Hi, we're bidding on a framework tender from a group of state technical colleges. They want desktop arms and small walking robots for their labs, and every limb will use the same planetary joint actuator: motor, gears, angle sensing and drive electronics in one case. Plan on 3,000 a year. The colleges do their own repairs, so the electronics have to come out with hand tools, with the joint still on the limb and the gears still closed. Students switch the robots on in any pose, so the joint must know its output angle at once, without moving.

It has to give 28 N m at standstill for 2 s and 6 N m all day at 50 rpm on 48 W. Unloaded it should reach 80 rpm. The supply is 24 V, with no more than 15 A at peak. The control software is written for 36:1. The output turns endlessly, with at most 12 arcmin of play, and a fall can put 20 N m across its axis. Keep it inside 55 x 55 x 55 mm and 400 g. It works indoors, dry, at 10 to 35 °C, and grease mustn't get out. It needn't hold a pose with the power off.

The next link takes three M3 screws on a 27 mm circle. The limb bracket has four M3 positions on a 55 mm circle, at the corners of a square. Some brackets are screwed on from the front, others take long bolts from behind the joint. Neither side is drilled for dowels yet, so tell us where you want them. The harness has XT30 (2+2) plugs carrying power and CAN, and runs on from joint to joint. We're a gear and precision machining shop, but we can't grind gear teeth.

## Design

**What 28 N m asks of each stage**

At 36:1 and about 90 % gear efficiency, the motor must give 28 / (36 x 0.9) = 0.86 N m. At 80 rpm output it turns at 2,880 rpm. Continuous duty is mild: 6 N m at 50 rpm is 31 W of the 48 W allowed. The 2 s stall sizes the teeth, pins and winding, and the fall sizes the output bearings.

**36:1 inside 55 mm**

One simple planetary stage needs a ring 35 times the sun. Even a 45 mm ring leaves a 1.3 mm sun, so I need two stages. A 9:1 first stage on a 40 mm ring would have a 5 mm sun with about 0.7 mm of metal between its roots and the central bore I want. Two 6:1 stages give a sun with 2.2 mm there, and one broach cuts both rings.

The teeth are module 0.5: 16 on the sun, 32 on each of three planets, 80 in the ring. With the sun and ring shifted by 0.3, the planets run on a 24.3 mm circle. At stall each output pin carries 28,000 / (3 x 12.15) = 768 N, so each mesh carries 384 N. On an 8 mm face that is 384 / (8 x 0.5) x 3, about 290 MPa at the root, with a form factor of about 3. The first stage carries a sixth of the torque on 3 mm faces.

The 4 mm output pins are held at both ends, in the flange and in a cage behind the planets. Bending is 768 x (9.1/4 - 7.8/8) / 6.3, about 160 MPa, and hardened 100Cr6 rollers yield only above about 1,500 MPa.

**Bearings on either side of the planets**

Two 5 mm wide bearings side by side at the front would have centres 5 mm apart, and 20 N m would load each with 4,000 N. I put one in front of the output planets and one behind, 13.5 mm apart, which brings it to 20 / 0.0135 = 1,480 N. They are 35 x 44 x 5 mm, and both sit in the ring gear, in line with its teeth. A picked shim preloads them when three M3 screws pull the cage's posts onto the flange.

**A motor with its magnets outside**

Torque for a given length goes roughly with the square of the air-gap diameter. My stator needs 10 mm of radial depth. With the coils outside, even a 50 mm bore would leave a 30 mm gap, and (30/38)² = 62 % of the torque. With the rotor outside, a 38 mm stator with an 8 mm stack fits a 46.5 mm housing bore.

Eighteen turns of 0.45 mm wire a tooth should give 0.88 N m at 13.3 A and 2,880 rpm on 24 V. That is an estimate with only 2 % in hand. Stalled, the winding takes about 95 W and warms about 16 K a second on average. In the worst position one phase takes two thirds of the heat and warms twice as fast, and hot copper adds to that. From 80 °C this phase has at most 40 / 32 = 1.25 s to 120 °C, where the thermistor cuts the current back. That misses the 2 s, so the winding needs more copper, or a higher cut-back temperature that its insulation and the magnets can stand.

**Reading the output from the back**

A motor encoder alone can't tell which of 36 turns it is in. A sensor at the output would need wires past both gear rings. Instead, a 2 mm shaft pressed into the flange runs through both hollow suns and carries a magnet to the board. A second sensor reads a 14-pole ring magnet on the rotor. That pattern repeats seven times a turn, and the output's angle tells which period it is in. Both sensors are 14-bit and sit under the one board.

**Play without ground teeth**

The hob and broach settings leave an average of 0.02 mm a mesh in the second stage and 0.03 mm in the first. Needle bearings add 0.004 mm, and the first stage's bronze bushes up to 0.022 mm. At the flange that is (0.024 + 0.052/6) / 12.15, a little over 9 arcmin. It holds only if the teeth come out of hardening as planned, so bores are ground true to the pitch line, gears are sorted into sets and pins are picked by grade. This costs bench time, which has still to be worked out for 3,000 a year.

**How the pieces are made**

- Housing: 6061 extrusion. The outline is constant along its length, and the gears go in from the rear against a front lip. A casting would need draft and the same boring.
- Flange, carrier cage and rotor bell: turned and milled 7075. The partition between gears and motor is turned 6061.
- Rings: 42CrMo4, broached right through. Four lugs on each are tight in the housing's keyways. The ring gear takes 5/6 of 28 N m, about 240 N a lug.
- Suns and planets: 16MnCr5, hobbed right through and case-hardened.
- First carrier: laser-cut C45, ground and reamed. It floats with the second sun, so the three output planets share their load.
- Thrust plate: laser-cut spring steel. Flux ring: turned mild steel.
- Rear cover: milled 7075. Its rib takes the transistors' heat through a soft pad.

Bearings, pins, washers, magnets, screws, connectors and the wound stator are bought.

**Limb and link faces**

The next link's dowels go on the planet circle: three of 4 mm at 24.3 mm, midway between the link's screws. The flange's twelve outer holes then fall at 30° steps. Each limb corner has an M3 thread, a 4 mm dowel hole and a 3.4 mm through hole, all on the 55 mm circle, so both kinds of bracket fit. Seen from the front, the bracket's dowel holes go 9.5° clockwise of its M3 positions, or 19° for long bolts. On long bolts the joint sits 9.5° further round. The corners reach 60 mm across, which leaves 0.5 mm outside the dowel holes.

**Leads and bus**

Two XT30 (2+2) sockets face opposite sides, one in and one on to the next joint. Three AWG 20 phase leads and two thermistor leads pass under the partition's rim in a duct and rise in one keyway. The partition's skirt stands between them and the rotor. They end in plugs, so the board needs no soldering to come out.

**Assembly and repair**

The flange, planets, cage, bearings and ring gear are built as one group and pressed in from the rear. The input ring, first stage, thrust plate and motor follow. Four M2 screws through the partition clamp both rings. The sensing shaft is pressed in next and its magnet bonded on. Then come the board and cover.

For a repair, four corner screws free the cover, which lifts past the heads of the mounting bolts. Unplug the harness and the two motor plugs, undo three screws and the board is out. The sensors go with it, so a new board must be calibrated. Gear repairs need a press.

**Check against the brief**

- 28 N m for 2 s: not met from a winding at 80 °C, which allows 1.25 s at most. The winding or its cut-back must change first. The torque is still to be tested. The motor's margin is 2 %.
- 6 N m at 50 rpm on 48 W: to be tested. Gear and copper losses come to about 8 W, which leaves about 9 W for the rest.
- 80 rpm unloaded on 24 V: to be tested.
- 15 A peak: met for one joint, at 13.3 A. In a chain, the currents add up in the first socket. Two joints could take 26.6 A, so the robot's controller sends each joint a current limit over CAN, and the limits along a chain never add up to more than 15 A. A 15 A fuse in the robot's supply guards each chain. The joints can't all peak together.
- 36:1: met, as 6 x 6.
- Endless rotation: met. No cable crosses the output.
- 12 arcmin of play: to be tested. Worked out at a little over 9.
- 20 N m across the axis: to be tested, 1,480 N a bearing.
- 55 x 55 x 55 mm: met, at 50 x 50 x 47.4 mm.
- 400 g: to be weighed. The pieces add up to about 360 g, before grease and leads. The second output bearing is part of that.
- Angle at power-up: met, by the output's own absolute sensor.
- Electronics out with hand tools: met, if the bracket leaves the corner screws within reach.
- Link, bracket and harness: met, on 27 mm, 55 mm and XT30 (2+2).
- 10 to 35 °C: to be tested under continuous load.
- Grease kept in: not met yet. The output bearings' seals and the partition hold most of it, but the rotor bearings have only shields, and the gap around the sensing shaft is open to the rear. Before release the rotor bearings must become sealed ones, and the gap needs a seal, whose room and drag at 2,880 rpm have to be worked out and tested.

The socket windows are open, so this joint suits dry rooms only. It has no brake, and an arm sags when the supply is cut, or when a bus command or timeout turns the gate driver off. That can trap a student's hand, so before release the driver board needs a circuit that shorts the motor's phases in either case, even without the supply, and lets the arm sink slowly, at a speed still to be tested. The model still lacks this circuit, the sensing shaft's seal, the sealed rotor bearings and the change to the winding or its cut-back.

design.py (build123d, millimetres) builds the pieces and their assembly, and ends with product, the parts list, where each made piece names the folder of its shop programs. Its other words: bodies: what moves as one, the first standing still; joins: how the copies of a body hold; joints: a tree, each at 0 in the pose drawn; couples: gears, screws, belts and cables; cables: drawn only; order: each copy with the way it comes from, and how far; show: about six seconds of the product at work; stands: false if it is held, hung or bolted down; mounted: what a wall, door or bench holds; planet: wheels on a carrier; part_of: the larger machine; yearly: how many are made in a year; spec: the ratings, loads, sizes and flows of such a product; drives: what moves each axis; tools: tool points with their payload. Part 1 of 2:

FILE: design.py
"""Planetary joint actuator, 50 x 50 x 47.4 mm, 36:1.

Every piece has its axis on z, with +z toward the rear. Names that end in _AT are
stations behind the housing's front face.
"""
from math import acos, asin, atan2, cos, degrees, pi, radians, sin, sqrt, tan

from build123d import *


# ---------------------------------------------------------------- shop standards
PITCH = {1.6: 0.35, 2: 0.4, 3: 0.5}  # ISO metric coarse
DRILL_POINT = 118
LEAD_IN = 0.3
PRESS = 0.02  # interference on the diameter
SLIP, CLOSE = 0.04, 0.02  # play on the diameter of pilots and bonded seats
FINE_LEAD_IN = 0.15
REAM_STOCK, REAM_SHORT = 0.2, 0.5  # a reamed hole is drilled so much narrower and deeper

# ---------------------------------------------------------------- housing, outside
WIDTH = 50
LENGTH = 47.4
HOUSING_L = 46
CORNER_D = 60
HOLLOW_R, HOLLOW_ANGLE, BLEND_R = 40, 8, 2
OPENING_D, CONE_D, CONE_DEPTH = 39.7, 42, 0.5
BOLT_CIRCLE, DIAGONAL, FLANK_ANGLE = 55, 45, 9.5
MOUNT_M, MOUNT_THREAD, MOUNT_DRILL = 3, 7, 8.5
BOLT_D = 3.4  # ISO 273 clearance for M3
BOLT_HEAD_ROOM = 5.8  # for an ISO 4762 M3 head on the rear face
DOWEL_D = 4  # for ISO 8734 dowels
HOUSING_DOWEL_DEPTH = 7
WINDOW_W, WINDOW_AT = 16, 40.4
RETAINER_M, RETAINER_PITCH, RETAINER_AT = 1.6, 22, 41.5
COVER_SCREW_M, COVER_SCREW_AT, COVER_SINK_D = 1.6, 43.8, 3.7
COVER_SCREW_L, COVER_SCREW_HEAD = 6, 3  # ISO 7046
SMALL_CLEARANCE = {1.6: 1.8, 2: 2.2, 3: 3.2}  # ISO 273, medium for M1.6, fine for M2 and M3

# ---------------------------------------------------------------- output flange
FLANGE_D, FLANGE_PROUD, FLANGE_CHAMFER = 39, 0.9, 0.35
PLANET_CIRCLE = 24.3
FLANGE_DOWEL_DEPTH = 6
LINK_M, LINK_CIRCLE, LINK_ANGLE = 3, 27, 60
LINK_THREAD, LINK_DRILL = 5.3, 6.2
VENT_D, OUTPUT_PLANET_ANGLE = 2, 90
NOSE_D = 1.5

# ---------------------------------------------------------------- gearing
MODULE, PRESSURE_ANGLE = 0.5, 20
SUN_TEETH, PLANET_TEETH, PLANETS = 16, 32, 3
RING_TEETH = SUN_TEETH + 2 * PLANET_TEETH
STAGE_RATIO = 1 + RING_TEETH / SUN_TEETH
SHIFT = 0.3  # of the suns and the ring
# taken off each tooth: 0.02 of backlash a mesh in the second stage, 0.03 in the first; 9.3 arcmin at the flange with needles and bushes
SUN_THINNING, RING_THINNING, OUTPUT_THINNING, INPUT_THINNING = 0.005, 0.015, 0.01, 0.02
TOOTH_DEPTH, ROOT_ROUND = 2.25 * MODULE, 0.38 * MODULE
SUN_D = MODULE * (SUN_TEETH + 2 + 2 * SHIFT)
PLANET_D = MODULE * (PLANET_TEETH + 2)
RING_TIP_D = 39.4
RING_ROOT_D = MODULE * (RING_TEETH + 2.5 + 2 * SHIFT)
OUTPUT_FACE, INPUT_FACE = 8, 3
INPUT_PLANET_ANGLE = 30
PIN_D, OUTPUT_PIN_L, INPUT_PIN_L = 4, 16, 6
PLANET_BORE, NEEDLE_L = 8, 7.8
BUSH_BORE = PIN_D + 0.02  # ISO 2795, as sold; pressed in on a sizing mandrel, it closes to H7
INPUT_PIN_D = PIN_D - 0.01  # a minus grade, which leaves the fitted bush its running play
NEEDLE_SEAT_D = PLANET_BORE - PRESS  # R6, for an ISO 3245 drawn cup that turns with its planet and takes its size from this seat
NEEDLE_PLAY = 0.004  # each output pin is picked for its bearing, from grades 0.002 apart
OUTPUT_PIN_D = PIN_D + 0.01  # the middle grade
WASHER_T, OUTPUT_WASHER_D, INPUT_WASHER_D, END_PLAY = 0.2, 10, 8, 0.05
SUN_WASHER_BORE, SUN_WASHER_D, SUN_WASHER_T, SUN_WASHER_SUNK = 10, 16, 0.5, 0.3

# ---------------------------------------------------------------- output bearings and cage
# Two bearings stand back to back in the ring gear, one on either side of the output planets, and take the link's tilting moment.
MAIN_BORE, MAIN_D, MAIN_W, MAIN_RING_T = 35, 44, 5, 1.4  # 6707
MAIN_SEAT_D, MAIN_HOUSING_D = MAIN_BORE + 0.005, MAIN_D + 0.01  # k5, H6
LIP_T, RELIEF, MAIN_SETBACK = 1.4, 0.3, 0.1
INNER_SHOULDER_D, OUTER_SHOULDER_D = 37, 41.6
SHIM_T = 0.3  # picked, in steps of 0.01, to preload the pair with 200 N when the cage's posts seat on the flange
SHIM_BORE = 35.5  # clears the radius at the foot of the flange's shoulder
CAGE_PLATE_T, CAGE_BORE, CAGE_RIM_BORE, CAGE_SHOULDER_T = 2.5, 10.4, 32.8, 0.5
POSTS_D, PLANET_ROOM_D, POST_R = 34.6, 17.6, 0.8
CAGE_SCREW_M, CAGE_SCREW_L, CAGE_SCREW_CIRCLE = 3, 10, 26
CAGE_SCREW_GRIP, CAGE_COUNTERBORE_D = 5.5, 6
CAGE_THREAD, CAGE_DRILL = 5.3, 6.1
CAGE_PIN_HOLE_D = OUTPUT_PIN_D + 0.01
POST_ANGLE = OUTPUT_PLANET_ANGLE - 180 / PLANETS
POST_H = OUTPUT_FACE + 2 * (WASHER_T + END_PLAY)

# ---------------------------------------------------------------- first carrier, rings and sensing shaft
CARRIER_T, CARRIER_EYE_R, CARRIER_HUB_D, CARRIER_BLEND_R = 2.8, 4, 19, 4
SPLINE_D, SPLINE_BORE = 8.5, 7.5  # the second sun's teeth, turned down
WAIST_D, WAIST_L, TOOTH_LEAD_IN = 44.4, 6.4, 0.6
LUG_BAND_D, LUG_D, LUG_ROOT_R, RING_LUG_T, INPUT_LUG_T = 46.3, 52, 1.1, 3, 1.5
RING_LUG_PRESS, INPUT_LUG_PRESS = 0.02, 0.04  # the input ring sits where the ring gear's lugs have already smoothed the keyways
THRUST_PLATE_D, THRUST_PLATE_BORE, THRUST_TAB_R = 46.2, 11, 2.4
THRUST_PLATE_T, NIP = 0.3, 0.04  # the plate is picked so that the partition's ears stand so far off their ledges until they are screwed down
SENSING_SEAT_D, SENSING_SEAT_L, SENSING_ENTRY_D, SUN_BORE = 2, 2.5, 2.2, 2.7
SENSING_D, TAIL_D = SENSING_SEAT_D + PRESS, 1  # u6 in H7

# ---------------------------------------------------------------- bore, corner pockets and partition
BORE_D = 46.5
EAR_ANGLE, EAR_R, EAR_SPAN, POCKET_R, EAR_ROOT_R = 57, 24.8, 5, 2.6, 1.6
KEYWAY_MOUTH_D, KEYWAY_MOUTH = 5, (24.4, -0.6)  # a cone in each ledge, out from the axis and across, that leads the lugs in
EAR_T, EAR_PLAY, PARTITION_ROOT_R = 3, 0.05, 1.3
LEDGE_RELIEF_D, LEDGE_RELIEF_W = 47.2, 0.8  # a groove along the edge of the ledges, for the radius under the partition's ears
EAR_SCREW_M, EAR_SCREW_L, EAR_THREAD, EAR_DRILL = 2, 6, 3.8, 4.6
PARTITION_T, PARTITION_RIM_T, PARTITION_RIM_BORE, SKIRT_BORE = 1.2, 2.6, 37.8, 44
SKIRT_RELIEF_D, SKIRT_RELIEF_H = 45.2, 1  # keeps the bare skirt away from the solder joints under the board
DUCT_W, DUCT_H, DUCT_START = 6, 1.7, 12.3
BOSS_D, BOSS_SHOULDER_D, BOSS_FLAT, BOSS_RECESS_D = 18, 20, 0.5, 11

# ---------------------------------------------------------------- motor
# 18 turns of 0.45 wire a tooth, in star: 0.88 N m at 13.3 A, and 2,880 rpm on 24 V
STATOR_D, STACK, SLOTS = 38, 8, 24
YOKE_D, TOOTH_W, SHOE_T, SLOT_OPENING = 23, 2, 0.6, 1.8
END_TURN, END_TURN_GAP, COIL_L, COIL_ROOT_T, COIL_TIP_T = 1.3, 0.6, 6.4, 0.5, 1.3
POLES, AIR_GAP, MAGNET_W = 28, 0.25, 3.6
ROTOR_D, FLUX_RING_BORE = 43.2, 41
WEB_T, WEB_GAP, RIM_BORE, FINGER_H, FINGER_GAP = 0.9, 0.4, 38.8, 0.8, 3.7
BELL_HOLES, BELL_HOLE_D, BELL_HOLE_CIRCLE = 7, 6.5, 30.8
HUB_D, DISH_D, DISH_T, HUB_RECESS_D = 10, 22.8, 0.9, 7
SHAFT_D, KNURL_D, SHAFT_SHOULDER_D = 5, 4.5, 6.2
SMALL_D, SMALL_W, SMALL_RING_T = 9, 3, 0.65  # MR95
SMALL_SHOULDER_D, JOURNAL_D = 7.8, SHAFT_D + 0.005  # k5
SPACER_D, SPACER_L = 6, 3  # between the inner rings: the bell is pressed home against them
WAVE_D, WAVE_BORE, WAVE_H = 8.8, 7, 0.5

# ---------------------------------------------------------------- encoders, board and cover
OUTPUT_MAGNET_D, OUTPUT_MAGNET_T = 5, 1.5  # 75 mT at its encoder
RING_MAGNET_D, RING_MAGNET_BORE, RING_MAGNET_T = 21, 16, 1  # 14 poles on its face: 75 mT both ways at the encoder over its rim, and none on the axis
ENCODER_W, ENCODER_T, ENCODER_GAP = 3, 0.9, 0.6  # QFN 16
ROTOR_ENCODER_ANGLE = 45
BOARD_D, BOARD_T, BOARD_EAR_R, BOARD_ROOT_R = 46.3, 1.2, 2.4, 0.6
BOARD_SCREW_M, BOARD_SCREW_L = 1.6, 4
FET_W, FET_T, FET_PITCH, FET_ROW = 3.3, 1, 3.85, -10.5
FET_SPOTS = [((k - 2.5) * FET_PITCH, FET_ROW) for k in range(6)]
PAD_L, PAD_W, PAD_R, PAD_T, PAD_SQUEEZE = 22.5, 4.5, 0.5, 2, 0.45
COVER_D, COVER_T, COVER_OVERLAP, TAB_REACH = 48, 1.5, 0.3, 24.1
COVER_POST_H, COVER_THREAD_TO, CHANNEL_START, PHASE_ROOM = 3.8, 44, 11.4, 0.6
COVER_KEY_ANGLE, COVER_KEY_AT, COVER_KEY_R, NOTCH_DEPTH = 90, 21.5, 2.4, 1.3

# ---------------------------------------------------------------- sockets and leads
SOCKET_W, SOCKET_H, SOCKET_FACE = 13.6, 5.2, 23.4  # XT30 (2+2)
SOCKET_L, SOCKET_WALL, SOCKET_MOUTH = 11.5, 0.6, 6
POWER_PIN_D, POWER_PINS = 1.8, (-4, 1)
SIGNAL_PIN_D, SIGNAL_PIN, SIGNAL_PITCH = 0.7, 4.9, 2
LEG_L, HOLE_OVER_LEG = 1.8, 0.2
SOCKET_LEGS = [  # diameter, distance behind the mouth, across: supply, ground, CAN high, CAN low, two anchors
    (POWER_PIN_D, 9, POWER_PINS[0]), (POWER_PIN_D, 9, POWER_PINS[1]),
    (SIGNAL_PIN_D, 10, SIGNAL_PIN), (SIGNAL_PIN_D, 8, SIGNAL_PIN),
    (SIGNAL_PIN_D, 4, -5.5), (SIGNAL_PIN_D, 4, 5.5)]
PHASE_W, PHASE_H, PHASE_L, PHASE_ENGAGED, PHASE_GRIP = 11.5, 5.2, 9, 7, 5  # MR30
PHASE_PIN_D, PHASE_PITCH, PHASE_LEG_AT = 1.7, 3.5, 13.2
ANCHOR_D, ANCHOR_AT, ANCHOR_SPAN, ANCHOR_H = 0.8, 3.2, 13, 1.5
PHASE_MOUTH = (1.1, 12.75)  # it looks along +x
PHASE_PINS = [(k - 1) * PHASE_PITCH for k in range(3)]
PHASE_LEGS = [*[(PHASE_PIN_D, PHASE_LEG_AT, across) for across in PHASE_PINS], *[(ANCHOR_D, ANCHOR_AT, side * ANCHOR_SPAN / 2) for side in (-1, 1)]]
SENSOR_W, SENSOR_H, SENSOR_L, SENSOR_WALL, SENSOR_PITCH = 4, 2.9, 4.25, 0.5, 1  # JST SH, two ways
SENSOR_ENGAGED, SENSOR_GRIP = 3, 2
SENSOR_MOUTH = (9, 2.5)  # it looks along +y
PHASE_LEAD_D, PHASE_LEAD_BEND, PHASE_LEAD_START, PHASE_LEAD_RISE = 1.3, 4.1, 13.5, 26  # AWG 20
SENSOR_LEAD_D, SENSOR_LEAD_BEND, SENSOR_LEAD_START, SENSOR_LEAD_BESIDE = 0.5, 1.6, 14.5, -2.3  # AWG 32
SENSOR_LEAD_RISES = [(24.5, -0.8), (23.95, -1.5)]  # out from the axis and across

# ---------------------------------------------------------------- stations, front to rear
FLANGE_AT = -FLANGE_PROUD
RING_AT = LIP_T
FRONT_MAIN_AT = RING_AT + MAIN_SETBACK
SHIM_AT = FRONT_MAIN_AT - SHIM_T
CAGE_AT = FRONT_MAIN_AT + MAIN_W
FLANGE_T = CAGE_AT - FLANGE_AT
OUTPUT_PLANET_AT = CAGE_AT + WASHER_T + END_PLAY
REAR_MAIN_AT = CAGE_AT + POST_H
CAGE_PLATE_END = REAR_MAIN_AT + CAGE_PLATE_T
OUTPUT_PIN_AT = CAGE_PLATE_END - OUTPUT_PIN_L
SUN_WASHER_AT = CAGE_PLATE_END - SUN_WASHER_SUNK
CARRIER_AT = SUN_WASHER_AT + SUN_WASHER_T + 2 * END_PLAY
INPUT_RING_AT = REAR_MAIN_AT + MAIN_W + MAIN_SETBACK
INPUT_PLANET_AT = CARRIER_AT + CARRIER_T + WASHER_T + END_PLAY
THRUST_PLATE_AT = INPUT_PLANET_AT + INPUT_FACE + END_PLAY
RING_L, INPUT_RING_L = INPUT_RING_AT - RING_AT, THRUST_PLATE_AT - INPUT_RING_AT
SECOND_SUN_AT = CAGE_AT + 3 * END_PLAY
SECOND_SUN_L = CARRIER_AT + CARRIER_T - SECOND_SUN_AT
FIRST_SUN_AT, FIRST_SUN_FACE = INPUT_PLANET_AT - 2 * END_PLAY, INPUT_FACE + 4 * END_PLAY
PARTITION_AT = THRUST_PLATE_AT + THRUST_PLATE_T
FRONT_SMALL_AT = PARTITION_AT + 2 * END_PLAY
REAR_SMALL_AT = FRONT_SMALL_AT + SMALL_W + SPACER_L
HUB_AT = REAR_SMALL_AT + SMALL_W
STACK_AT = PARTITION_AT + PARTITION_T + END_TURN_GAP + END_TURN
WEB_AT = STACK_AT + STACK + END_TURN + WEB_GAP
BELL_END = WEB_AT + WEB_T
RING_MAGNET_AT = BELL_END - RING_MAGNET_T
SHAFT_END = RING_MAGNET_AT - DISH_T
BOARD_AT = BELL_END + ENCODER_GAP + ENCODER_T
BOARD_TOP = BOARD_AT + BOARD_T
LEDGE_AT = BOARD_AT - EAR_T - NIP
LEDGE_RELIEF_AT = LEDGE_AT - LEDGE_RELIEF_W / 2
KEYWAY_AT = INPUT_RING_AT - RING_LUG_T - RELIEF
PAD_AT = BOARD_TOP + FET_T
COVER_LIP_T = LENGTH - FLANGE_PROUD - HOUSING_L
RIB_H = HOUSING_L - (PAD_AT + PAD_T - PAD_SQUEEZE)
SENSING_L = BELL_END - FLANGE_AT

UP = (Align.CENTER, Align.CENTER, Align.MIN)


# ================================================================ features
def polar(r, angle):
    return r * cos(radians(angle)), r * sin(radians(angle))


def around(circle, count, start=0):
    """The points of a hole circle."""
    return [polar(circle / 2, start + k * 360 / count) for k in range(count)]


def turned(outline):
    """The section of a turned piece, from its (diameter, z) corners."""
    with BuildSketch(Plane.XZ) as section:
        with BuildLine():
            Polyline([(d / 2, z) for d, z in outline], close=True)
        make_face()
    return section.sketch


def point_length(d):
    return d / 2 / tan(radians(DRILL_POINT / 2))


class Bored(BasePartObject):
    """A flat-bottomed hole with a lead-in, down from each location."""

    def __init__(self, d, depth, lead_in=0):
        mouth = [(d, -lead_in), (d + 2 * lead_in, 0)] if lead_in else [(d, 0)]
        section = turned([(0, 0), (0, -depth), (d, -depth), *mouth]).face()
        super().__init__(Solid.revolve(section, 360, Axis.Z), mode=Mode.SUBTRACT)


class Reamed(BasePartObject):
    """A blind reamed hole and the flat-bottomed drilling under it, down from each location."""

    def __init__(self, d, depth, lead_in=0):
        mouth = [(d, -lead_in), (d + 2 * lead_in, 0)] if lead_in else [(d, 0)]
        drill = round(d - REAM_STOCK, 1)
        section = turned([(0, 0), (0, -depth - REAM_SHORT), (drill, -depth - REAM_SHORT), (drill, -depth), (d, -depth), *mouth]).face()
        super().__init__(Solid.revolve(section, 360, Axis.Z), mode=Mode.SUBTRACT)


class Tapped(BasePartObject):
    """A blind thread, its core hole and the drill's point, down from each location."""

    def __init__(self, m, thread, drill):
        core = m - PITCH[m]
        section = turned([(0, 0), (0, -drill - point_length(core)), (core, -drill), (core, -thread), (m, -thread), (m, 0)]).face()
        super().__init__(Solid.revolve(section, 360, Axis.Z), mode=Mode.SUBTRACT)


def front(z=0):
    """A face that looks forward; y of its holes is mirrored, so they are placed by facing()."""
    return Pos(0, 0, z) * Rot(180, 0, 0)


def facing(points, z=0):
    """Places for holes that enter a forward-looking face."""
    return [Pos(x, y) * front(z) for x, y in points]


def radial(angle, r, z):
    """A place whose z axis points outward."""
    return Rot(0, 0, angle) * Pos(r, 0, z) * Rot(0, 90, 0)


def on_circle(vertices, d):
    return [v for v in vertices if abs(sqrt(v.X ** 2 + v.Y ** 2) - d / 2) < 1e-4]


def in_corner(out, across, angle=EAR_ANGLE):
    """A spot in a corner pocket, out from the axis along its keyway, and across it."""
    return tuple((Rot(0, 0, angle) * Pos(out, across)).position)[:2]


EAR_ANGLES = [EAR_ANGLE + 90 * k for k in range(4)]
# The motor's leads rise in the first keyway, so that corner has no board screw.
NARROW_EARS = {angle: [0] for angle in EAR_ANGLES}
WIDE_EARS = {angle: [0, -EAR_SPAN] for angle in EAR_ANGLES}
PARTITION_EARS = {**WIDE_EARS, EAR_ANGLE: [-EAR_SPAN]}
BOARD_EARS = {angle: [0] for angle in EAR_ANGLES[1:]}
CORNER_ANGLES = [DIAGONAL + 90 * k for k in range(4)]
MOUNT_SPOTS = around(BOLT_CIRCLE, 4, DIAGONAL)
BOLT_SPOTS = around(BOLT_CIRCLE, 4, DIAGONAL - FLANK_ANGLE)
DOWEL_SPOTS = around(BOLT_CIRCLE, 4, DIAGONAL + FLANK_ANGLE)
FLANGE_DOWEL_SPOTS = around(PLANET_CIRCLE, 3)
LINK_SPOTS = around(LINK_CIRCLE, 3, LINK_ANGLE)
OUTPUT_PIN_SPOTS = around(PLANET_CIRCLE, PLANETS, OUTPUT_PLANET_ANGLE)
INPUT_PIN_SPOTS = around(PLANET_CIRCLE, PLANETS, INPUT_PLANET_ANGLE)
CAGE_SCREW_SPOTS = around(CAGE_SCREW_CIRCLE, PLANETS, POST_ANGLE)
EAR_SCREW_SPOTS = [in_corner(EAR_R, -EAR_SPAN, angle) for angle in EAR_ANGLES]
BOARD_SCREW_SPOTS = [in_corner(EAR_R, 0, angle) for angle in BOARD_EARS]
KEYWAY_MOUTH_SPOTS = [in_corner(*KEYWAY_MOUTH, angle) for angle in EAR_ANGLES]
ENCODER_SPOTS = [(0, 0), polar(RING_MAGNET_D / 2, ROTOR_ENCODER_ANGLE)]  # output, rotor
RETAINER_SPOTS = [(side, across * RETAINER_PITCH / 2) for side in (1, -1) for across in (1, -1)]


# ================================================================ sketches
def housing_section():
    """A swell on each side, a hollow on either hand of it, and round corners."""
    swell, corner = WIDTH / 2, CORNER_D / 2
    centre = swell + HOLLOW_R
    run_out = HOLLOW_ANGLE + degrees(acos((centre ** 2 + corner ** 2 - HOLLOW_R ** 2) / (2 * centre * corner)))
    with BuildSketch() as section:
        with BuildLine():
            for side in range(0, 360, 90):
                RadiusArc(polar(corner, side - run_out), polar(swell, side - HOLLOW_ANGLE), HOLLOW_R)
                CenterArc((0, 0), swell, side - HOLLOW_ANGLE, 2 * HOLLOW_ANGLE)
                RadiusArc(polar(swell, side + HOLLOW_ANGLE), polar(corner, side + run_out), HOLLOW_R)
                CenterArc((0, 0), corner, side + run_out, 90 - 2 * run_out)
        make_face()
        fillet(on_circle(section.vertices(), CORNER_D), BLEND_R)
    return section.sketch


def eared(d, ears, r, root_r, reach=EAR_R):
    """A circle with ears of corner radius r; each has its angle, and takes in one or two spots across it."""
    with BuildSketch() as outline:
        Circle(d / 2)
        for angle, spots in ears.items():
            with Locations(Rot(0, 0, angle) * Pos((reach + d / 4) / 2, sum(spots) / len(spots))):
                if len(spots) > 1:
                    RectangleRounded(reach - d / 4 + 2 * r, max(spots) - min(spots) + 2 * r, r)
                else:
                    SlotCenterToCenter(reach - d / 4, 2 * r)
        fillet([v for v in on_circle(outline.vertices(), d) if v.Y], root_r)
    return outline.sketch


def cover_key(d, r):
    """A circle with the one tongue that lets the cover on only the right way round."""
    return eared(d, {COVER_KEY_ANGLE: [0]}, r, EAR_ROOT_R, COVER_KEY_AT)


def corner_pockets():
    return eared(BORE_D, WIDE_EARS, POCKET_R, EAR_ROOT_R)


def keyways():
    return eared(BORE_D, NARROW_EARS, POCKET_R, LUG_ROOT_R)


def partition_ears():
    return eared(PILOT_D, PARTITION_EARS, POCKET_R - EAR_PLAY, PARTITION_ROOT_R)


def lugged(press):
    """A ring's rim with its four torque lugs, which are tight in their keyways."""
    with BuildSketch() as outline:
        add(eared(LUG_BAND_D, NARROW_EARS, POCKET_R + press / 2, LUG_ROOT_R))
        Circle(LUG_D / 2, mode=Mode.INTERSECT)
    return outline.sketch


def thrust_plate_outline():
    return eared(THRUST_PLATE_D, NARROW_EARS, THRUST_TAB_R, LUG_ROOT_R)


def duct_outline():
    with BuildSketch() as outline:
        with Locations(Rot(0, 0, EAR_ANGLE) * Pos(DUCT_START + BORE_D / 4, 0)):
            SlotOverall(BORE_D / 2, DUCT_W)
    return outline.sketch


def gear_section(teeth, shift, thinning, outer_d, inner_d, inner_round=0, outer_round=0, turn=0):
    """Involute teeth between two diameters, rounded over the given heights; the first is centred on the angle turn."""
    alpha, step = radians(PRESSURE_ANGLE), 360 / teeth
    pitch_r = MODULE * teeth / 2
    base_r, low, high = pitch_r * cos(alpha), inner_d / 2 + inner_round, outer_d / 2 - outer_round
    involute = lambda a: tan(a) - a
    half = (MODULE * (pi / 2 + 2 * shift * tan(alpha)) - thinning) / 2 / pitch_r + involute(alpha)
    flank_angle = lambda r: degrees(half - involute(acos(min(base_r / r, 1))))
    radii = [low + (high - low) * k / 6 for k in range(7)]
    edges = []
    for middle in (turn + k * step for k in range(teeth)):
        rising = [Vector(polar(r, middle - flank_angle(r))) for r in radii]
        falling = [Vector(polar(r, middle + flank_angle(r))) for r in reversed(radii)]
        edges += [Edge.make_spline(rising),
                  Edge.make_three_point_arc(rising[-1], polar(outer_d / 2, middle), falling[0]),
                  Edge.make_spline(falling),
                  Edge.make_three_point_arc(falling[-1], polar(inner_d / 2, middle + step / 2), polar(low, middle + step - flank_angle(low)))]
    return Sketch([Face(Wire(edges))])


def sun_section():
    return gear_section(SUN_TEETH, SHIFT, SUN_THINNING, SUN_D, SUN_D - 2 * TOOTH_DEPTH, ROOT_ROUND)


def planet_section(thinning):
    return gear_section(PLANET_TEETH, 0, thinning, PLANET_D, PLANET_D - 2 * TOOTH_DEPTH, ROOT_ROUND)


def ring_gaps():
    """What the broach takes out of both rings."""
    return gear_section(RING_TEETH, SHIFT, -RING_THINNING, RING_ROOT_D, RING_TIP_D, outer_round=ROOT_ROUND / 2, turn=180 / RING_TEETH)


def spline_section():
    """The first carrier's bore, tight on the ground tips of the second sun."""
    return gear_section(SUN_TEETH, SHIFT, SUN_THINNING, SPLINE_D - 2 * PRESS, SPLINE_BORE)


def planet_turn(angle):
    """How a planet at this angle stands in mesh with sun and ring."""
    return angle * (1 + SUN_TEETH / PLANET_TEETH) + 180 / PLANET_TEETH


def post_section():
    with BuildSketch() as posts:
        Circle(POSTS_D / 2)
        Circle(CAGE_BORE / 2, mode=Mode.SUBTRACT)
        with Locations(OUTPUT_PIN_SPOTS):
            Circle(PLANET_ROOM_D / 2, mode=Mode.SUBTRACT)
        fillet(on_circle(posts.vertices(), POSTS_D) + on_circle(posts.vertices(), CAGE_BORE), POST_R)
    return posts.sketch


def carrier_outline():
    with BuildSketch() as outline:
        Circle(CARRIER_HUB_D / 2)
        with PolarLocations(PLANET_CIRCLE / 2, PLANETS, INPUT_PLANET_ANGLE):
            Circle(CARRIER_EYE_R)
        fillet([v for v in on_circle(outline.vertices(), CARRIER_HUB_D) if v.Y], CARRIER_BLEND_R)
    return outline.sketch


def boss_section(d):
    """The stator's seat, clocked by a flat."""
    with BuildSketch() as seat:
        Circle(d / 2)
        with Locations((0, BOSS_FLAT - d / 2)):
            Rectangle(d, d, align=(Align.CENTER, Align.MAX), mode=Mode.SUBTRACT)
    return seat.sketch


def board_outline():
    return eared(BOARD_D, BOARD_EARS, BOARD_EAR_R, BOARD_ROOT_R)


def cover_lip():
    with BuildSketch() as outline:
        add(eared(COVER_D, WIDE_EARS, POCKET_R + COVER_OVERLAP, EAR_ROOT_R, EAR_R + 2 * COVER_OVERLAP))
        add(cover_key(COVER_D, POCKET_R + COVER_OVERLAP))
        RectangleRounded(2 * TAB_REACH, WINDOW_W + 2 * COVER_OVERLAP, COVER_OVERLAP)
        fillet([v for v in outline.vertices() if abs(abs(v.Y) - WINDOW_W / 2 - COVER_OVERLAP) < 1e-4 and on_circle([v], COVER_D)], EAR_ROOT_R)
    return outline.sketch


def cover_spigot():
    with BuildSketch() as outline:
        add(eared(BORE_D - 2 * EAR_PLAY, WIDE_EARS, POCKET_R - EAR_PLAY, EAR_ROOT_R))
        add(cover_key(BORE_D - 2 * EAR_PLAY, COVER_KEY_R))
    return outline.sketch


def cover_channels():
    with BuildSketch() as channels:
        with PolarLocations(CHANNEL_START + COVER_D / 2, 2):
            RectangleRounded(COVER_D, WINDOW_W, EAR_ROOT_R)
    return channels.sketch


def phase_room():
    """In the cover, over the phase socket and its plug."""
    with BuildSketch() as room:
        with Locations((PHASE_MOUTH[0] + (PHASE_GRIP - PHASE_L) / 2, PHASE_MOUTH[1])):
            RectangleRounded(PHASE_L + PHASE_GRIP + 2 * PHASE_ROOM, PHASE_W + 2 * PHASE_ROOM, EAR_ROOT_R)
    return room.sketch


def pad_outline():
    with BuildSketch() as outline:
        RectangleRounded(PAD_L, PAD_W, PAD_R)
    return outline.sketch


def cover_rib():
    return Pos(0, FET_ROW) * pad_outline()


def keyed(width, height, bevel):
    """Across a plug: two bevelled corners let it in one way only."""
    with BuildSketch() as section:
        Rectangle(width, height)
        chamfer(section.vertices().group_by(Axis.X)[0], bevel)
    return section.sketch


def socket_holes():
    """Diameter and place of the board's holes for both bus sockets and the phase socket."""
    return [*[(d + HOLE_OVER_LEG, side * (SOCKET_FACE - back), side * across) for side in (1, -1) for d, back, across in SOCKET_LEGS],
            *[(d + HOLE_OVER_LEG, PHASE_MOUTH[0] - back, PHASE_MOUTH[1] + across) for d, back, across in PHASE_LEGS]]


# ================================================================ turned outlines, (diameter, z)
HOUSING_BORE = [(CONE_D, 0), (OPENING_D, CONE_DEPTH), (OPENING_D, LIP_T), (BORE_D, LIP_T), (BORE_D, HOUSING_L)]
PILOT_D = BORE_D - SLIP  # of both rings and the partition

FLANGE_OUTSIDE = [
    (FLANGE_D - 2 * FLANGE_CHAMFER, 0), (FLANGE_D, FLANGE_CHAMFER), (FLANGE_D, SHIM_AT - FLANGE_AT), (MAIN_SEAT_D, SHIM_AT - FLANGE_AT),
    (MAIN_SEAT_D, FLANGE_T - LEAD_IN), (MAIN_SEAT_D - 2 * LEAD_IN, FLANGE_T)]

CAGE_L, CAGE_FLOOR = POST_H + MAIN_W + CAGE_SHOULDER_T, POST_H + CAGE_PLATE_T
SUN_WASHER_SEAT_D = SUN_WASHER_D + 4 * END_PLAY
CAGE_OUTSIDE = [(POSTS_D, POST_H), (MAIN_SEAT_D, POST_H + 2 * LEAD_IN), (MAIN_SEAT_D, POST_H + MAIN_W), (INNER_SHOULDER_D, POST_H + MAIN_W), (INNER_SHOULDER_D, CAGE_L)]
CAGE_INSIDE = [(CAGE_RIM_BORE, CAGE_L), (CAGE_RIM_BORE, CAGE_FLOOR), (SUN_WASHER_SEAT_D, CAGE_FLOOR),
               (SUN_WASHER_SEAT_D, CAGE_FLOOR - SUN_WASHER_SUNK), (CAGE_BORE, CAGE_FLOOR - SUN_WASHER_SUNK)]

MAIN_SEAT_L, WAIST_FROM, WAIST_TO = MAIN_SETBACK + MAIN_W, (RING_L - WAIST_L) / 2, (RING_L + WAIST_L) / 2
RING_MOUTH = [(MAIN_HOUSING_D + 2 * FINE_LEAD_IN, 0), (MAIN_HOUSING_D, LEAD_IN), (MAIN_HOUSING_D, MAIN_SEAT_L), (OUTER_SHOULDER_D, MAIN_SEAT_L),
              (RING_TIP_D, MAIN_SEAT_L + TOOTH_LEAD_IN)]  # the same at both ends
INPUT_RING_MOUTH = [(RING_TIP_D + 2 * LEAD_IN, INPUT_RING_L), (RING_TIP_D, INPUT_RING_L - LEAD_IN)]

PARTITION_L, BOSS_END = BOARD_AT - PARTITION_AT, STACK_AT + STACK - PARTITION_AT
SMALL_SEAT_D = SMALL_D + CLOSE  # the front bearing is bonded, the rear one slides on its spring
FRONT_SEAT_END, REAR_SEAT_START = FRONT_SMALL_AT + SMALL_W - PARTITION_AT, REAR_SMALL_AT - WAVE_H - PARTITION_AT
PARTITION_BORE = [
    (SMALL_SEAT_D + 2 * LEAD_IN, 0), (SMALL_SEAT_D, LEAD_IN), (SMALL_SEAT_D, FRONT_SEAT_END), (SMALL_SHOULDER_D, FRONT_SEAT_END),
    (SMALL_SHOULDER_D, REAR_SEAT_START), (SMALL_SEAT_D, REAR_SEAT_START), (SMALL_SEAT_D, HUB_AT - LEAD_IN - PARTITION_AT),
    (SMALL_SEAT_D + 2 * LEAD_IN, HUB_AT - PARTITION_AT), (BOSS_RECESS_D, HUB_AT - PARTITION_AT), (BOSS_RECESS_D, BOSS_END)]

SHAFT_L, JOURNAL_FROM, JOURNAL_TO = SHAFT_END - FIRST_SUN_AT, FRONT_SMALL_AT - FIRST_SUN_AT, HUB_AT - FIRST_SUN_AT
SHAFT_OUTSIDE = [
    (SUN_D - 2 * LEAD_IN, 0), (SUN_D, LEAD_IN), (SUN_D, FIRST_SUN_FACE), (SHAFT_SHOULDER_D, FIRST_SUN_FACE), (SHAFT_SHOULDER_D, JOURNAL_FROM),
    (JOURNAL_D, JOURNAL_FROM), (JOURNAL_D, JOURNAL_TO - LEAD_IN), (KNURL_D + 2 * PRESS, JOURNAL_TO),
    (KNURL_D + 2 * PRESS, SHAFT_L - LEAD_IN), (KNURL_D - 2 * LEAD_IN, SHAFT_L)]

SECOND_SUN_OUTSIDE = [
    (SUN_D - 2 * LEAD_IN, 0), (SUN_D, LEAD_IN), (SUN_D, SECOND_SUN_L - CARRIER_T), (SPLINE_D, SECOND_SUN_L - CARRIER_T),
    (SPLINE_D, SECOND_SUN_L - LEAD_IN), (SPLINE_D - 2 * LEAD_IN, SECOND_SUN_L)]

BELL_L, RIM_D = BELL_END - HUB_AT, FLUX_RING_BORE - SLIP
FINGER_TIP = STACK_AT + STACK - FINGER_H - HUB_AT
BELL_OUTSIDE = [(RIM_D - 2 * FINE_LEAD_IN, FINGER_TIP), (RIM_D, FINGER_TIP + FINE_LEAD_IN), (RIM_D, BELL_L - WEB_T), (ROTOR_D, BELL_L - WEB_T),
                (ROTOR_D, BELL_L - FINE_LEAD_IN), (ROTOR_D - 2 * FINE_LEAD_IN, BELL_L)]
BELL_INSIDE = [(RING_MAGNET_D + SLIP, BELL_L), (RING_MAGNET_D + SLIP, BELL_L - RING_MAGNET_T), (HUB_RECESS_D, BELL_L - RING_MAGNET_T),
               (HUB_RECESS_D, SHAFT_END - HUB_AT), (KNURL_D, SHAFT_END - HUB_AT), (KNURL_D, FINE_LEAD_IN), (KNURL_D + 2 * FINE_LEAD_IN, 0)]
BELL_FRONT = [(SHAFT_SHOULDER_D, 0), (SHAFT_SHOULDER_D, RELIEF), (HUB_D, RELIEF), (HUB_D, SHAFT_END - HUB_AT), (DISH_D, SHAFT_END - HUB_AT),
              (DISH_D, BELL_L - WEB_T), (RIM_BORE, BELL_L - WEB_T), (RIM_BORE, FINGER_TIP)]

FLUX_RING_L = WEB_AT - STACK_AT
NOSE_L = OUTPUT_MAGNET_T
SENSING_OUTSIDE = [
    (NOSE_D, 0), (NOSE_D, NOSE_L), (SENSING_D - FINE_LEAD_IN, NOSE_L), (SENSING_D, NOSE_L + LEAD_IN),
    (SENSING_D, SENSING_L - NOSE_L), (TAIL_D - CLOSE, SENSING_L - NOSE_L), (TAIL_D - CLOSE, SENSING_L)]
NOSE_HOLE_D = NOSE_D + 0.05


def chamfered_ring(d, bore, length, outer, inner):
    """The outline of a ring whose outer and inner edges are broken."""
    return [(bore + 2 * inner, 0), (d - 2 * outer, 0), (d, outer), (d, length - outer), (d - 2 * outer, length),
            (bore + 2 * inner, length), (bore, length - inner), (bore, inner)]


# ================================================================ made pieces
def make_housing():
    with BuildPart() as housing:
        extrude(housing_section(), HOUSING_L, dir=(0, 0, 1))
        revolve(turned([(0, 0), *HOUSING_BORE, (0, HOUSING_L)]), Axis.Z, mode=Mode.SUBTRACT)
        with Locations((0, 0, LEDGE_RELIEF_AT)):
            Cylinder(LEDGE_RELIEF_D / 2, LEDGE_RELIEF_W, align=UP, mode=Mode.SUBTRACT)
        # keyways for both rings, pockets for the ears of partition, board and cover
        with BuildSketch(Plane.XY.offset(KEYWAY_AT)):
            add(keyways())
        extrude(amount=HOUSING_L, mode=Mode.SUBTRACT)
        with BuildSketch(Plane.XY.offset(LEDGE_AT)):
            add(corner_pockets())
        extrude(amount=HOUSING_L, mode=Mode.SUBTRACT)
        chamfer(housing.faces().sort_by(Axis.Z)[-1].inner_wires()[0].edges(), LEAD_IN)
        with Locations([(x, y, LEDGE_AT) for x, y in KEYWAY_MOUTH_SPOTS]):
            Cone(0, KEYWAY_MOUTH_D / 2, KEYWAY_MOUTH_D / 2, align=(Align.CENTER, Align.CENTER, Align.MAX), mode=Mode.SUBTRACT)
        with Locations([(x, y, LEDGE_AT) for x, y in EAR_SCREW_SPOTS]):
            Tapped(EAR_SCREW_M, EAR_THREAD, EAR_DRILL)
        # notch for the cover's key
        with BuildSketch(Plane.XY.offset(HOUSING_L)):
            add(cover_key(BORE_D, POCKET_R))
        extrude(amount=-NOTCH_DEPTH, mode=Mode.SUBTRACT)
        # three mounting holes in each corner
        with Locations(facing(MOUNT_SPOTS)):
            Tapped(MOUNT_M, MOUNT_THREAD, MOUNT_DRILL)
        with Locations(facing(DOWEL_SPOTS)):
            Reamed(DOWEL_D, HOUSING_DOWEL_DEPTH)
        with Locations(BOLT_SPOTS):
            Hole(BOLT_D / 2)
        # socket windows, with a thread for a plug retainer beyond each end
        with Locations((0, 0, WINDOW_AT)):
            Box(CORNER_D, WINDOW_W, HOUSING_L, align=UP, mode=Mode.SUBTRACT)
        with BuildSketch(Plane.YZ):
            with Locations((0, RETAINER_AT)), GridLocations(RETAINER_PITCH, 0, 2, 1):
                Circle(RETAINER_M / 2)
        extrude(amount=CORNER_D, both=True, mode=Mode.SUBTRACT)
        # countersunk holes for the cover screws
        with Locations([radial(a, CORNER_D / 2, COVER_SCREW_AT) for a in CORNER_ANGLES]):
            Bored(SMALL_CLEARANCE[COVER_SCREW_M], COVER_SCREW_L, (COVER_SINK_D - SMALL_CLEARANCE[COVER_SCREW_M]) / 2)
    return housing.part


def make_output_flange():
    with BuildPart() as flange:
        revolve(turned([(0, 0), *FLANGE_OUTSIDE, (0, FLANGE_T)]), Axis.Z)
        # the next link's dowels and screws
        with Locations(facing(FLANGE_DOWEL_SPOTS)):
            Reamed(DOWEL_D, FLANGE_DOWEL_DEPTH, LEAD_IN)
        with Locations(facing(LINK_SPOTS)):
            Tapped(LINK_M, LINK_THREAD, LINK_DRILL)
        # planet pin seats, each vented to the front so that its pin can be driven out
        with Locations([(x, y, FLANGE_T) for x, y in OUTPUT_PIN_SPOTS]):
            Reamed(PIN_D - PRESS, CAGE_AT - OUTPUT_PIN_AT, LEAD_IN)
            Hole(VENT_D / 2)
        with Locations([(x, y, FLANGE_T) for x, y in CAGE_SCREW_SPOTS]):
            Tapped(CAGE_SCREW_M, CAGE_THREAD, CAGE_DRILL)
        # seat of the sensing shaft, which is pressed in from the rear and driven out by its nose
        with Locations((0, 0, FLANGE_T)):
            Bored(SENSING_ENTRY_D, FLANGE_T - NOSE_L - SENSING_SEAT_L, LEAD_IN)
            Reamed(SENSING_SEAT_D, FLANGE_T - NOSE_L)
            Hole(NOSE_HOLE_D / 2)
    return flange.part


def make_carrier_cage():
    """Back of the output carrier, on three posts; its rim carries the rear bearing and draws it toward the front one."""
    with BuildPart() as cage:
        revolve(turned([*CAGE_OUTSIDE, *CAGE_INSIDE, (CAGE_BORE, POST_H)]), Axis.Z)
        extrude(post_section(), POST_H, dir=(0, 0, 1))
        with Locations(facing(OUTPUT_PIN_SPOTS, POST_H)):
            Bored(CAGE_PIN_HOLE_D, CAGE_PLATE_T, LEAD_IN)
        with Locations([(x, y, CAGE_FLOOR) for x, y in CAGE_SCREW_SPOTS]):
            CounterBoreHole(SMALL_CLEARANCE[CAGE_SCREW_M] / 2, CAGE_COUNTERBORE_D / 2, CAGE_FLOOR - CAGE_SCREW_GRIP)
    return cage.part


def toothed_ring(length, lug_t, press):
    """A pilot at the front, lugs at the rear, and teeth right through."""
    with BuildPart() as ring:
        Cylinder(PILOT_D / 2, length - lug_t, align=UP)
        chamfer(ring.edges().sort_by(Axis.Z)[0], LEAD_IN)
        with BuildSketch(Plane.XY.offset(length - lug_t)):
            add(lugged(press))
        extrude(amount=lug_t)
        extrude(ring_gaps(), length, dir=(0, 0, 1), mode=Mode.SUBTRACT)
    return ring.part


def mouth(outline):
    """The section of a recess whose last cone runs out past the tips of the teeth."""
    (d0, z0), (d1, z1) = outline[-2:]
    end = z1 + (z1 - z0) / 2
    return turned([(0, outline[0][1]), *outline[:-1], (d1 + (d1 - d0) / 2, end), (0, end)])


def make_ring_gear():
    """The second stage's ring, with the seats of both output bearings in line with its teeth."""
    with BuildPart() as ring:
        add(toothed_ring(RING_L, RING_LUG_T, RING_LUG_PRESS))
        revolve(mouth(RING_MOUTH), Axis.Z, mode=Mode.SUBTRACT)
        revolve(mouth([(d, RING_L - z) for d, z in RING_MOUTH]), Axis.Z, mode=Mode.SUBTRACT)
        revolve(turned([(WAIST_D, WAIST_FROM), (BORE_D, WAIST_FROM), (BORE_D, WAIST_TO), (WAIST_D, WAIST_TO)]), Axis.Z, mode=Mode.SUBTRACT)
    return ring.part


def make_input_ring():
    with BuildPart() as ring:
        add(toothed_ring(INPUT_RING_L, INPUT_LUG_T, INPUT_LUG_PRESS))
        revolve(mouth(INPUT_RING_MOUTH), Axis.Z, mode=Mode.SUBTRACT)
    return ring.part


def planet(bore, face, thinning):
    with BuildPart() as gear:
        revolve(turned(chamfered_ring(PLANET_D, bore, face, LEAD_IN, FINE_LEAD_IN)), Axis.Z)
        extrude(planet_section(thinning), face, dir=(0, 0, 1), mode=Mode.INTERSECT)
    return gear.part


def make_output_planet():
    return planet(NEEDLE_SEAT_D, OUTPUT_FACE, OUTPUT_THINNING)


def make_input_planet():
    return planet(PLANET_BORE, INPUT_FACE, INPUT_THINNING)


def make_second_sun():
    with BuildPart() as sun:
        revolve(turned([(SUN_BORE, 0), *SECOND_SUN_OUTSIDE, (SUN_BORE, SECOND_SUN_L)]), Axis.Z)
        extrude(sun_section(), SECOND_SUN_L, dir=(0, 0, 1), mode=Mode.INTERSECT)
    return sun.part


def make_first_carrier():
    with BuildPart() as carrier:
        with BuildSketch():
            add(carrier_outline())
            add(spline_section(), mode=Mode.SUBTRACT)
        extrude(amount=CARRIER_T)
        with Locations([(x, y, CARRIER_T) for x, y in INPUT_PIN_SPOTS]):
            Bored(INPUT_PIN_D - PRESS, CARRIER_T, FINE_LEAD_IN)
    return carrier.part


def make_thrust_plate():
    with BuildPart() as plate:
        with BuildSketch():
            add(thrust_plate_outline())
            Circle(THRUST_PLATE_BORE / 2, mode=Mode.SUBTRACT)
        extrude(amount=THRUST_PLATE_T)
    return plate.part


def make_partition():
    """Wall between gears and motor, with the stator's boss and a skirt that carries the board."""
    with BuildPart() as partition:
        revolve(turned([(0, 0), (PILOT_D - 2 * LEAD_IN, 0), (PILOT_D, LEAD_IN), (PILOT_D, PARTITION_L), (0, PARTITION_L)]), Axis.Z)
        with BuildSketch(Plane.XY.offset(PARTITION_L - EAR_T)):
            add(partition_ears())
        extrude(amount=EAR_T)
        # motor room
        with Locations((0, 0, PARTITION_L)):
            Bored(SKIRT_RELIEF_D, SKIRT_RELIEF_H)
            Bored(SKIRT_BORE, PARTITION_L - PARTITION_RIM_T)
            Bored(PARTITION_RIM_BORE, PARTITION_L - PARTITION_T)
        # duct that takes the motor's leads out under the rim, so that the skirt stands between them and the rotor
        extrude(duct_outline(), DUCT_H, dir=(0, 0, 1), mode=Mode.SUBTRACT)
        # boss with the stator's shoulder and both bearing seats
        Cylinder(BOSS_SHOULDER_D / 2, STACK_AT - PARTITION_AT, align=UP)
        extrude(boss_section(BOSS_D - SLIP), BOSS_END, dir=(0, 0, 1))
        chamfer(partition.edges().filter_by_position(Axis.Z, BOSS_END - END_PLAY, BOSS_END + END_PLAY), LEAD_IN)
        revolve(turned([(0, 0), *PARTITION_BORE, (0, BOSS_END)]), Axis.Z, mode=Mode.SUBTRACT)
        with Locations(EAR_SCREW_SPOTS):
            Hole(SMALL_CLEARANCE[EAR_SCREW_M] / 2)
        with Locations(BOARD_SCREW_SPOTS):
            Hole(BOARD_SCREW_M / 2)
    return partition.part


def make_rotor_shaft():
    """Hollow, with the first sun at its front and a straight knurl for the bell at its rear."""
    with BuildPart() as shaft:
        revolve(turned([(SUN_BORE, 0), *SHAFT_OUTSIDE, (SUN_BORE, SHAFT_L)]), Axis.Z)
        extrude(sun_section(), SHAFT_L, dir=(0, 0, 1), mode=Mode.INTERSECT)
    return shaft.part

def make_rotor_bell():
    with BuildPart() as bell:
        revolve(turned(BELL_OUTSIDE + BELL_INSIDE + BELL_FRONT), Axis.Z)
        # fingers that space the magnets and take their torque
        with BuildSketch(Plane.XY.offset(FINGER_TIP)):
            with PolarLocations(FLUX_RING_BORE / 2, POLES):
                Rectangle(ROTOR_D - RIM_BORE, FINGER_GAP)
        extrude(amount=FINGER_H, mode=Mode.SUBTRACT)
        with PolarLocations(BELL_HOLE_CIRCLE / 2, BELL_HOLES):
            Hole(BELL_HOLE_D / 2)
    return bell.part


def make_flux_ring():
    with BuildPart() as ring:
        revolve(turned(chamfered_ring(ROTOR_D, FLUX_RING_BORE, FLUX_RING_L, FINE_LEAD_IN, FINE_LEAD_IN)), Axis.Z)
    return ring.part


def make_sensing_shaft():
    """Brings the flange's angle to the board; its tail centres the magnet."""
    with BuildPart() as shaft:
        revolve(turned([(0, 0), *SENSING_OUTSIDE, (0, SENSING_L)]), Axis.Z)
    return shaft.part


def make_driver_board():
    with BuildPart() as board:
        extrude(board_outline(), BOARD_T, dir=(0, 0, 1))
        with Locations(BOARD_SCREW_SPOTS):
            Hole(SMALL_CLEARANCE[BOARD_SCREW_M] / 2)
        for d, x, y in socket_holes():
            with Locations((x, y)):
                Hole(d / 2)
    return board.part


def make_thermal_pad():
    with BuildPart() as pad:
        extrude(pad_outline(), PAD_T, dir=(0, 0, 1))
    return pad.part


def make_rear_cover():
    """z = 0 is the lip that rests on the housing."""
    with BuildPart() as cover:
        extrude(cover_spigot(), COVER_T - COVER_LIP_T, dir=(0, 0, -1))
        # a channel over each bus socket, and room for the phase plug
        extrude(cover_channels(), COVER_T, dir=(0, 0, -1), mode=Mode.SUBTRACT)
        extrude(phase_room(), COVER_T, dir=(0, 0, -1), mode=Mode.SUBTRACT)
        extrude(cover_lip(), COVER_LIP_T, dir=(0, 0, 1))
        # rib that takes the transistors' heat, and a post for each radial screw
        extrude(cover_rib(), RIB_H, dir=(0, 0, -1))
        with BuildSketch(Plane.XY.offset(-COVER_POST_H)):
            with Locations(EAR_SCREW_SPOTS):
                Circle(POCKET_R - EAR_PLAY)
        extrude(amount=COVER_POST_H + COVER_LIP_T - COVER_T)
        with Locations([radial(a, CORNER_D / 2, COVER_SCREW_AT - HOUSING_L) for a in CORNER_ANGLES]):
            Bored(COVER_SCREW_M, (CORNER_D - COVER_THREAD_TO) / 2)
        # it lifts off past the heads of the mounting bolts
        with Locations(BOLT_SPOTS):
            Hole(BOLT_HEAD_ROOM / 2)
    return cover.part


# ================================================================ bought pieces
def tube(d, bore, length):
    with BuildPart() as ring:
        Cylinder(d / 2, length, align=UP)
        Hole(bore / 2)
    return ring.part


def inner_ring(bore, width, ring_t):
    return tube(bore + 2 * ring_t, bore, width)


def outer_ring(bore, d, width, ring_t):
    """With the balls and the seals, which lie back from both faces."""
    seal_bore, seal_d = bore + 2 * ring_t + SLIP, d - 2 * ring_t
    with BuildPart() as ring:
        revolve(turned([(seal_bore, RELIEF), (seal_d, RELIEF), (seal_d, 0), (d, 0), (d, width), (seal_d, width),
                        (seal_d, width - RELIEF), (seal_bore, width - RELIEF)]), Axis.Z)
    return ring.part


def pin(d, length):
    with BuildPart() as roller:
        Cylinder(d / 2, length, align=UP)
        chamfer(roller.edges().filter_by(GeomType.CIRCLE), LEAD_IN)
    return roller.part


def make_stator_core():
    with BuildPart() as core:
        with BuildSketch():
            Circle(STATOR_D / 2)
            Circle(STATOR_D / 2 - SHOE_T, mode=Mode.SUBTRACT)
            with PolarLocations(STATOR_D / 2, SLOTS, 180 / SLOTS):
                Rectangle(4 * SHOE_T, SLOT_OPENING, mode=Mode.SUBTRACT)
            with PolarLocations((STATOR_D - SHOE_T) / 4, SLOTS):
                Rectangle((STATOR_D - SHOE_T) / 2, TOOTH_W)
            Circle(YOKE_D / 2)
            add(boss_section(BOSS_D), mode=Mode.SUBTRACT)
        extrude(amount=STACK)
    return core.part


def make_stator_winding():
    """A coil on each tooth that widens with its slots, joined by the ring of connections on the front of the yoke."""
    start = YOKE_D / 2 + RELIEF
    with BuildPart() as coil:
        for r, t in ((start, COIL_ROOT_T), (start + COIL_L, COIL_TIP_T)):
            with BuildSketch(Plane.YZ.offset(r)):
                with Locations((0, STACK / 2)):
                    RectangleRounded(TOOTH_W + 2 * t, STACK + 2 * END_TURN, COIL_ROOT_T)
        loft()
        Box(STATOR_D, TOOTH_W, STACK, align=UP, mode=Mode.SUBTRACT)
    with BuildPart() as winding:
        with PolarLocations(0, SLOTS):
            add(coil.part)
        with BuildSketch():
            Circle(start + COIL_ROOT_T)
            Circle(start - COIL_ROOT_T, mode=Mode.SUBTRACT)
        extrude(amount=-2 * COIL_ROOT_T)
    return winding.part


def make_rotor_magnet():
    with BuildPart() as magnet:
        with BuildSketch():
            Circle((FLUX_RING_BORE - SLIP) / 2)
            Circle(STATOR_D / 2 + AIR_GAP, mode=Mode.SUBTRACT)
            Rectangle(ROTOR_D, MAGNET_W, align=(Align.MIN, Align.CENTER), mode=Mode.INTERSECT)
        extrude(amount=STACK)
    return magnet.part


def chip(width, height):
    with BuildPart() as body:
        Box(width, width, height, align=UP)
    return body.part


def across_socket(x, height):
    """The plane across a socket at x, centred on its contacts. A mouth lies on x = 0 and looks along +x; z = 0 stands on the board."""
    return Plane.YZ.offset(x).shift_origin((x, 0, height / 2))


def shroud(width, height, length, wall, depth):
    with BuildPart() as body:
        with BuildSketch(across_socket(0, height)):
            RectangleRounded(width, height, wall)
        extrude(amount=-length)
        with BuildSketch(across_socket(0, height)):
            add(keyed(width - 2 * wall, height - 2 * wall, wall))
        extrude(amount=-depth, mode=Mode.SUBTRACT)
    return body.part


def plug(width, height, wall, engaged, grip):
    """Its nose is tight in its socket's mouth."""
    with BuildPart() as body:
        with BuildSketch(across_socket(0, height)):
            add(keyed(width - 2 * wall + PRESS, height - 2 * wall + PRESS, wall))
        extrude(amount=-engaged)
        with BuildSketch(across_socket(0, height)):
            RectangleRounded(width - wall / 2, height - wall / 2, wall)
        extrude(amount=grip)
    return body.part


def make_bus_socket():
    with BuildPart() as socket:
        add(shroud(SOCKET_W, SOCKET_H, SOCKET_L, SOCKET_WALL, SOCKET_MOUTH))
        with BuildSketch(across_socket(-SOCKET_MOUTH, SOCKET_H)):
            with Locations([(across, 0) for across in POWER_PINS]):
                Circle(POWER_PIN_D / 2)
            with Locations((SIGNAL_PIN, 0)), GridLocations(0, SIGNAL_PITCH, 1, 2):
                Circle(SIGNAL_PIN_D / 2)
        extrude(amount=SOCKET_MOUTH - SOCKET_WALL)
        with BuildSketch():
            for d, back, across in SOCKET_LEGS:
                with Locations((-back, across)):
                    Circle(d / 2)
        extrude(amount=-LEG_L)
    return socket.part


def make_phase_socket():
    with BuildPart() as socket:
        add(shroud(PHASE_W, PHASE_H, PHASE_L, SOCKET_WALL, PHASE_ENGAGED))
        # three pins, bent down into the board behind the body
        for across in PHASE_PINS:
            with BuildLine() as path:
                FilletPolyline((-SOCKET_WALL, across, PHASE_H / 2), (-PHASE_LEG_AT, across, PHASE_H / 2), (-PHASE_LEG_AT, across, -LEG_L), radius=PHASE_PIN_D)
            with BuildSketch(across_socket(-SOCKET_WALL, PHASE_H)):
                with Locations((across, 0)):
                    Circle(PHASE_PIN_D / 2)
            sweep(path=path.wire())
        # an anchor on either side
        with Locations((-ANCHOR_AT, 0)):
            with GridLocations(0, ANCHOR_SPAN - ANCHOR_D / 2, 1, 2):
                Box(2 * ANCHOR_D, 2 * ANCHOR_D, ANCHOR_H, align=UP)
            with GridLocations(0, ANCHOR_SPAN, 1, 2):
                Cylinder(ANCHOR_D / 2, LEG_L, align=(Align.CENTER, Align.CENTER, Align.MAX))
    return socket.part


def make_phase_plug():
    with BuildPart() as body:
        add(plug(PHASE_W, PHASE_H, SOCKET_WALL, PHASE_ENGAGED, PHASE_GRIP))
        with BuildSketch(across_socket(0, PHASE_H)):
            with Locations([(across, 0) for across in PHASE_PINS]):
                Circle((PHASE_PIN_D - PRESS) / 2)
        extrude(amount=-PHASE_ENGAGED, mode=Mode.SUBTRACT)
    return body.part


def cap_screw(m, length, head_d, key):
    """ISO 4762."""
    with BuildPart() as screw:
        revolve(turned([(0, -length), (0.76 * m, -length), (m, 0.12 * m - length), (m, 0), (head_d, 0), (head_d, 0.9 * m), (head_d - 0.2 * m, m), (0, m)]), Axis.Z)
        with BuildSketch(Plane.XY.offset(m)):
            RegularPolygon(key / 2, 6, major_radius=False)
        extrude(amount=-0.55 * m, mode=Mode.SUBTRACT)
    return screw.part


def cross_screw(m, length, head):
    """A cross-recessed screw; head is the outline from the shank up."""
    top = head[-1][1]
    with BuildPart() as screw:
        revolve(turned([(0, -length), (0.76 * m, -length), (m, 0.12 * m - length), *head, (0, top)]), Axis.Z)
        for turn in (45, 135):
            with BuildSketch(Plane.XZ.rotated((0, 0, turn))):
                Polygon((-0.6 * m, top), (-0.2 * m, top - 0.5 * m), (0.2 * m, top - 0.5 * m), (0.6 * m, top), align=None)
            extrude(amount=0.13 * m, both=True, mode=Mode.SUBTRACT)
    return screw.part


def make_board_screw():
    """ISO 7045 M1.6."""
    return cross_screw(BOARD_SCREW_M, BOARD_SCREW_L, [(BOARD_SCREW_M, 0), (3.2, 0), (3.2, 0.55), (2, 1.3)])


def make_cover_screw():
    """ISO 7046 M1.6; z = 0 is the top of the head."""
    return cross_screw(COVER_SCREW_M, COVER_SCREW_L, [(COVER_SCREW_M, (COVER_SCREW_M - COVER_SCREW_HEAD) / 2), (COVER_SCREW_HEAD, 0)])
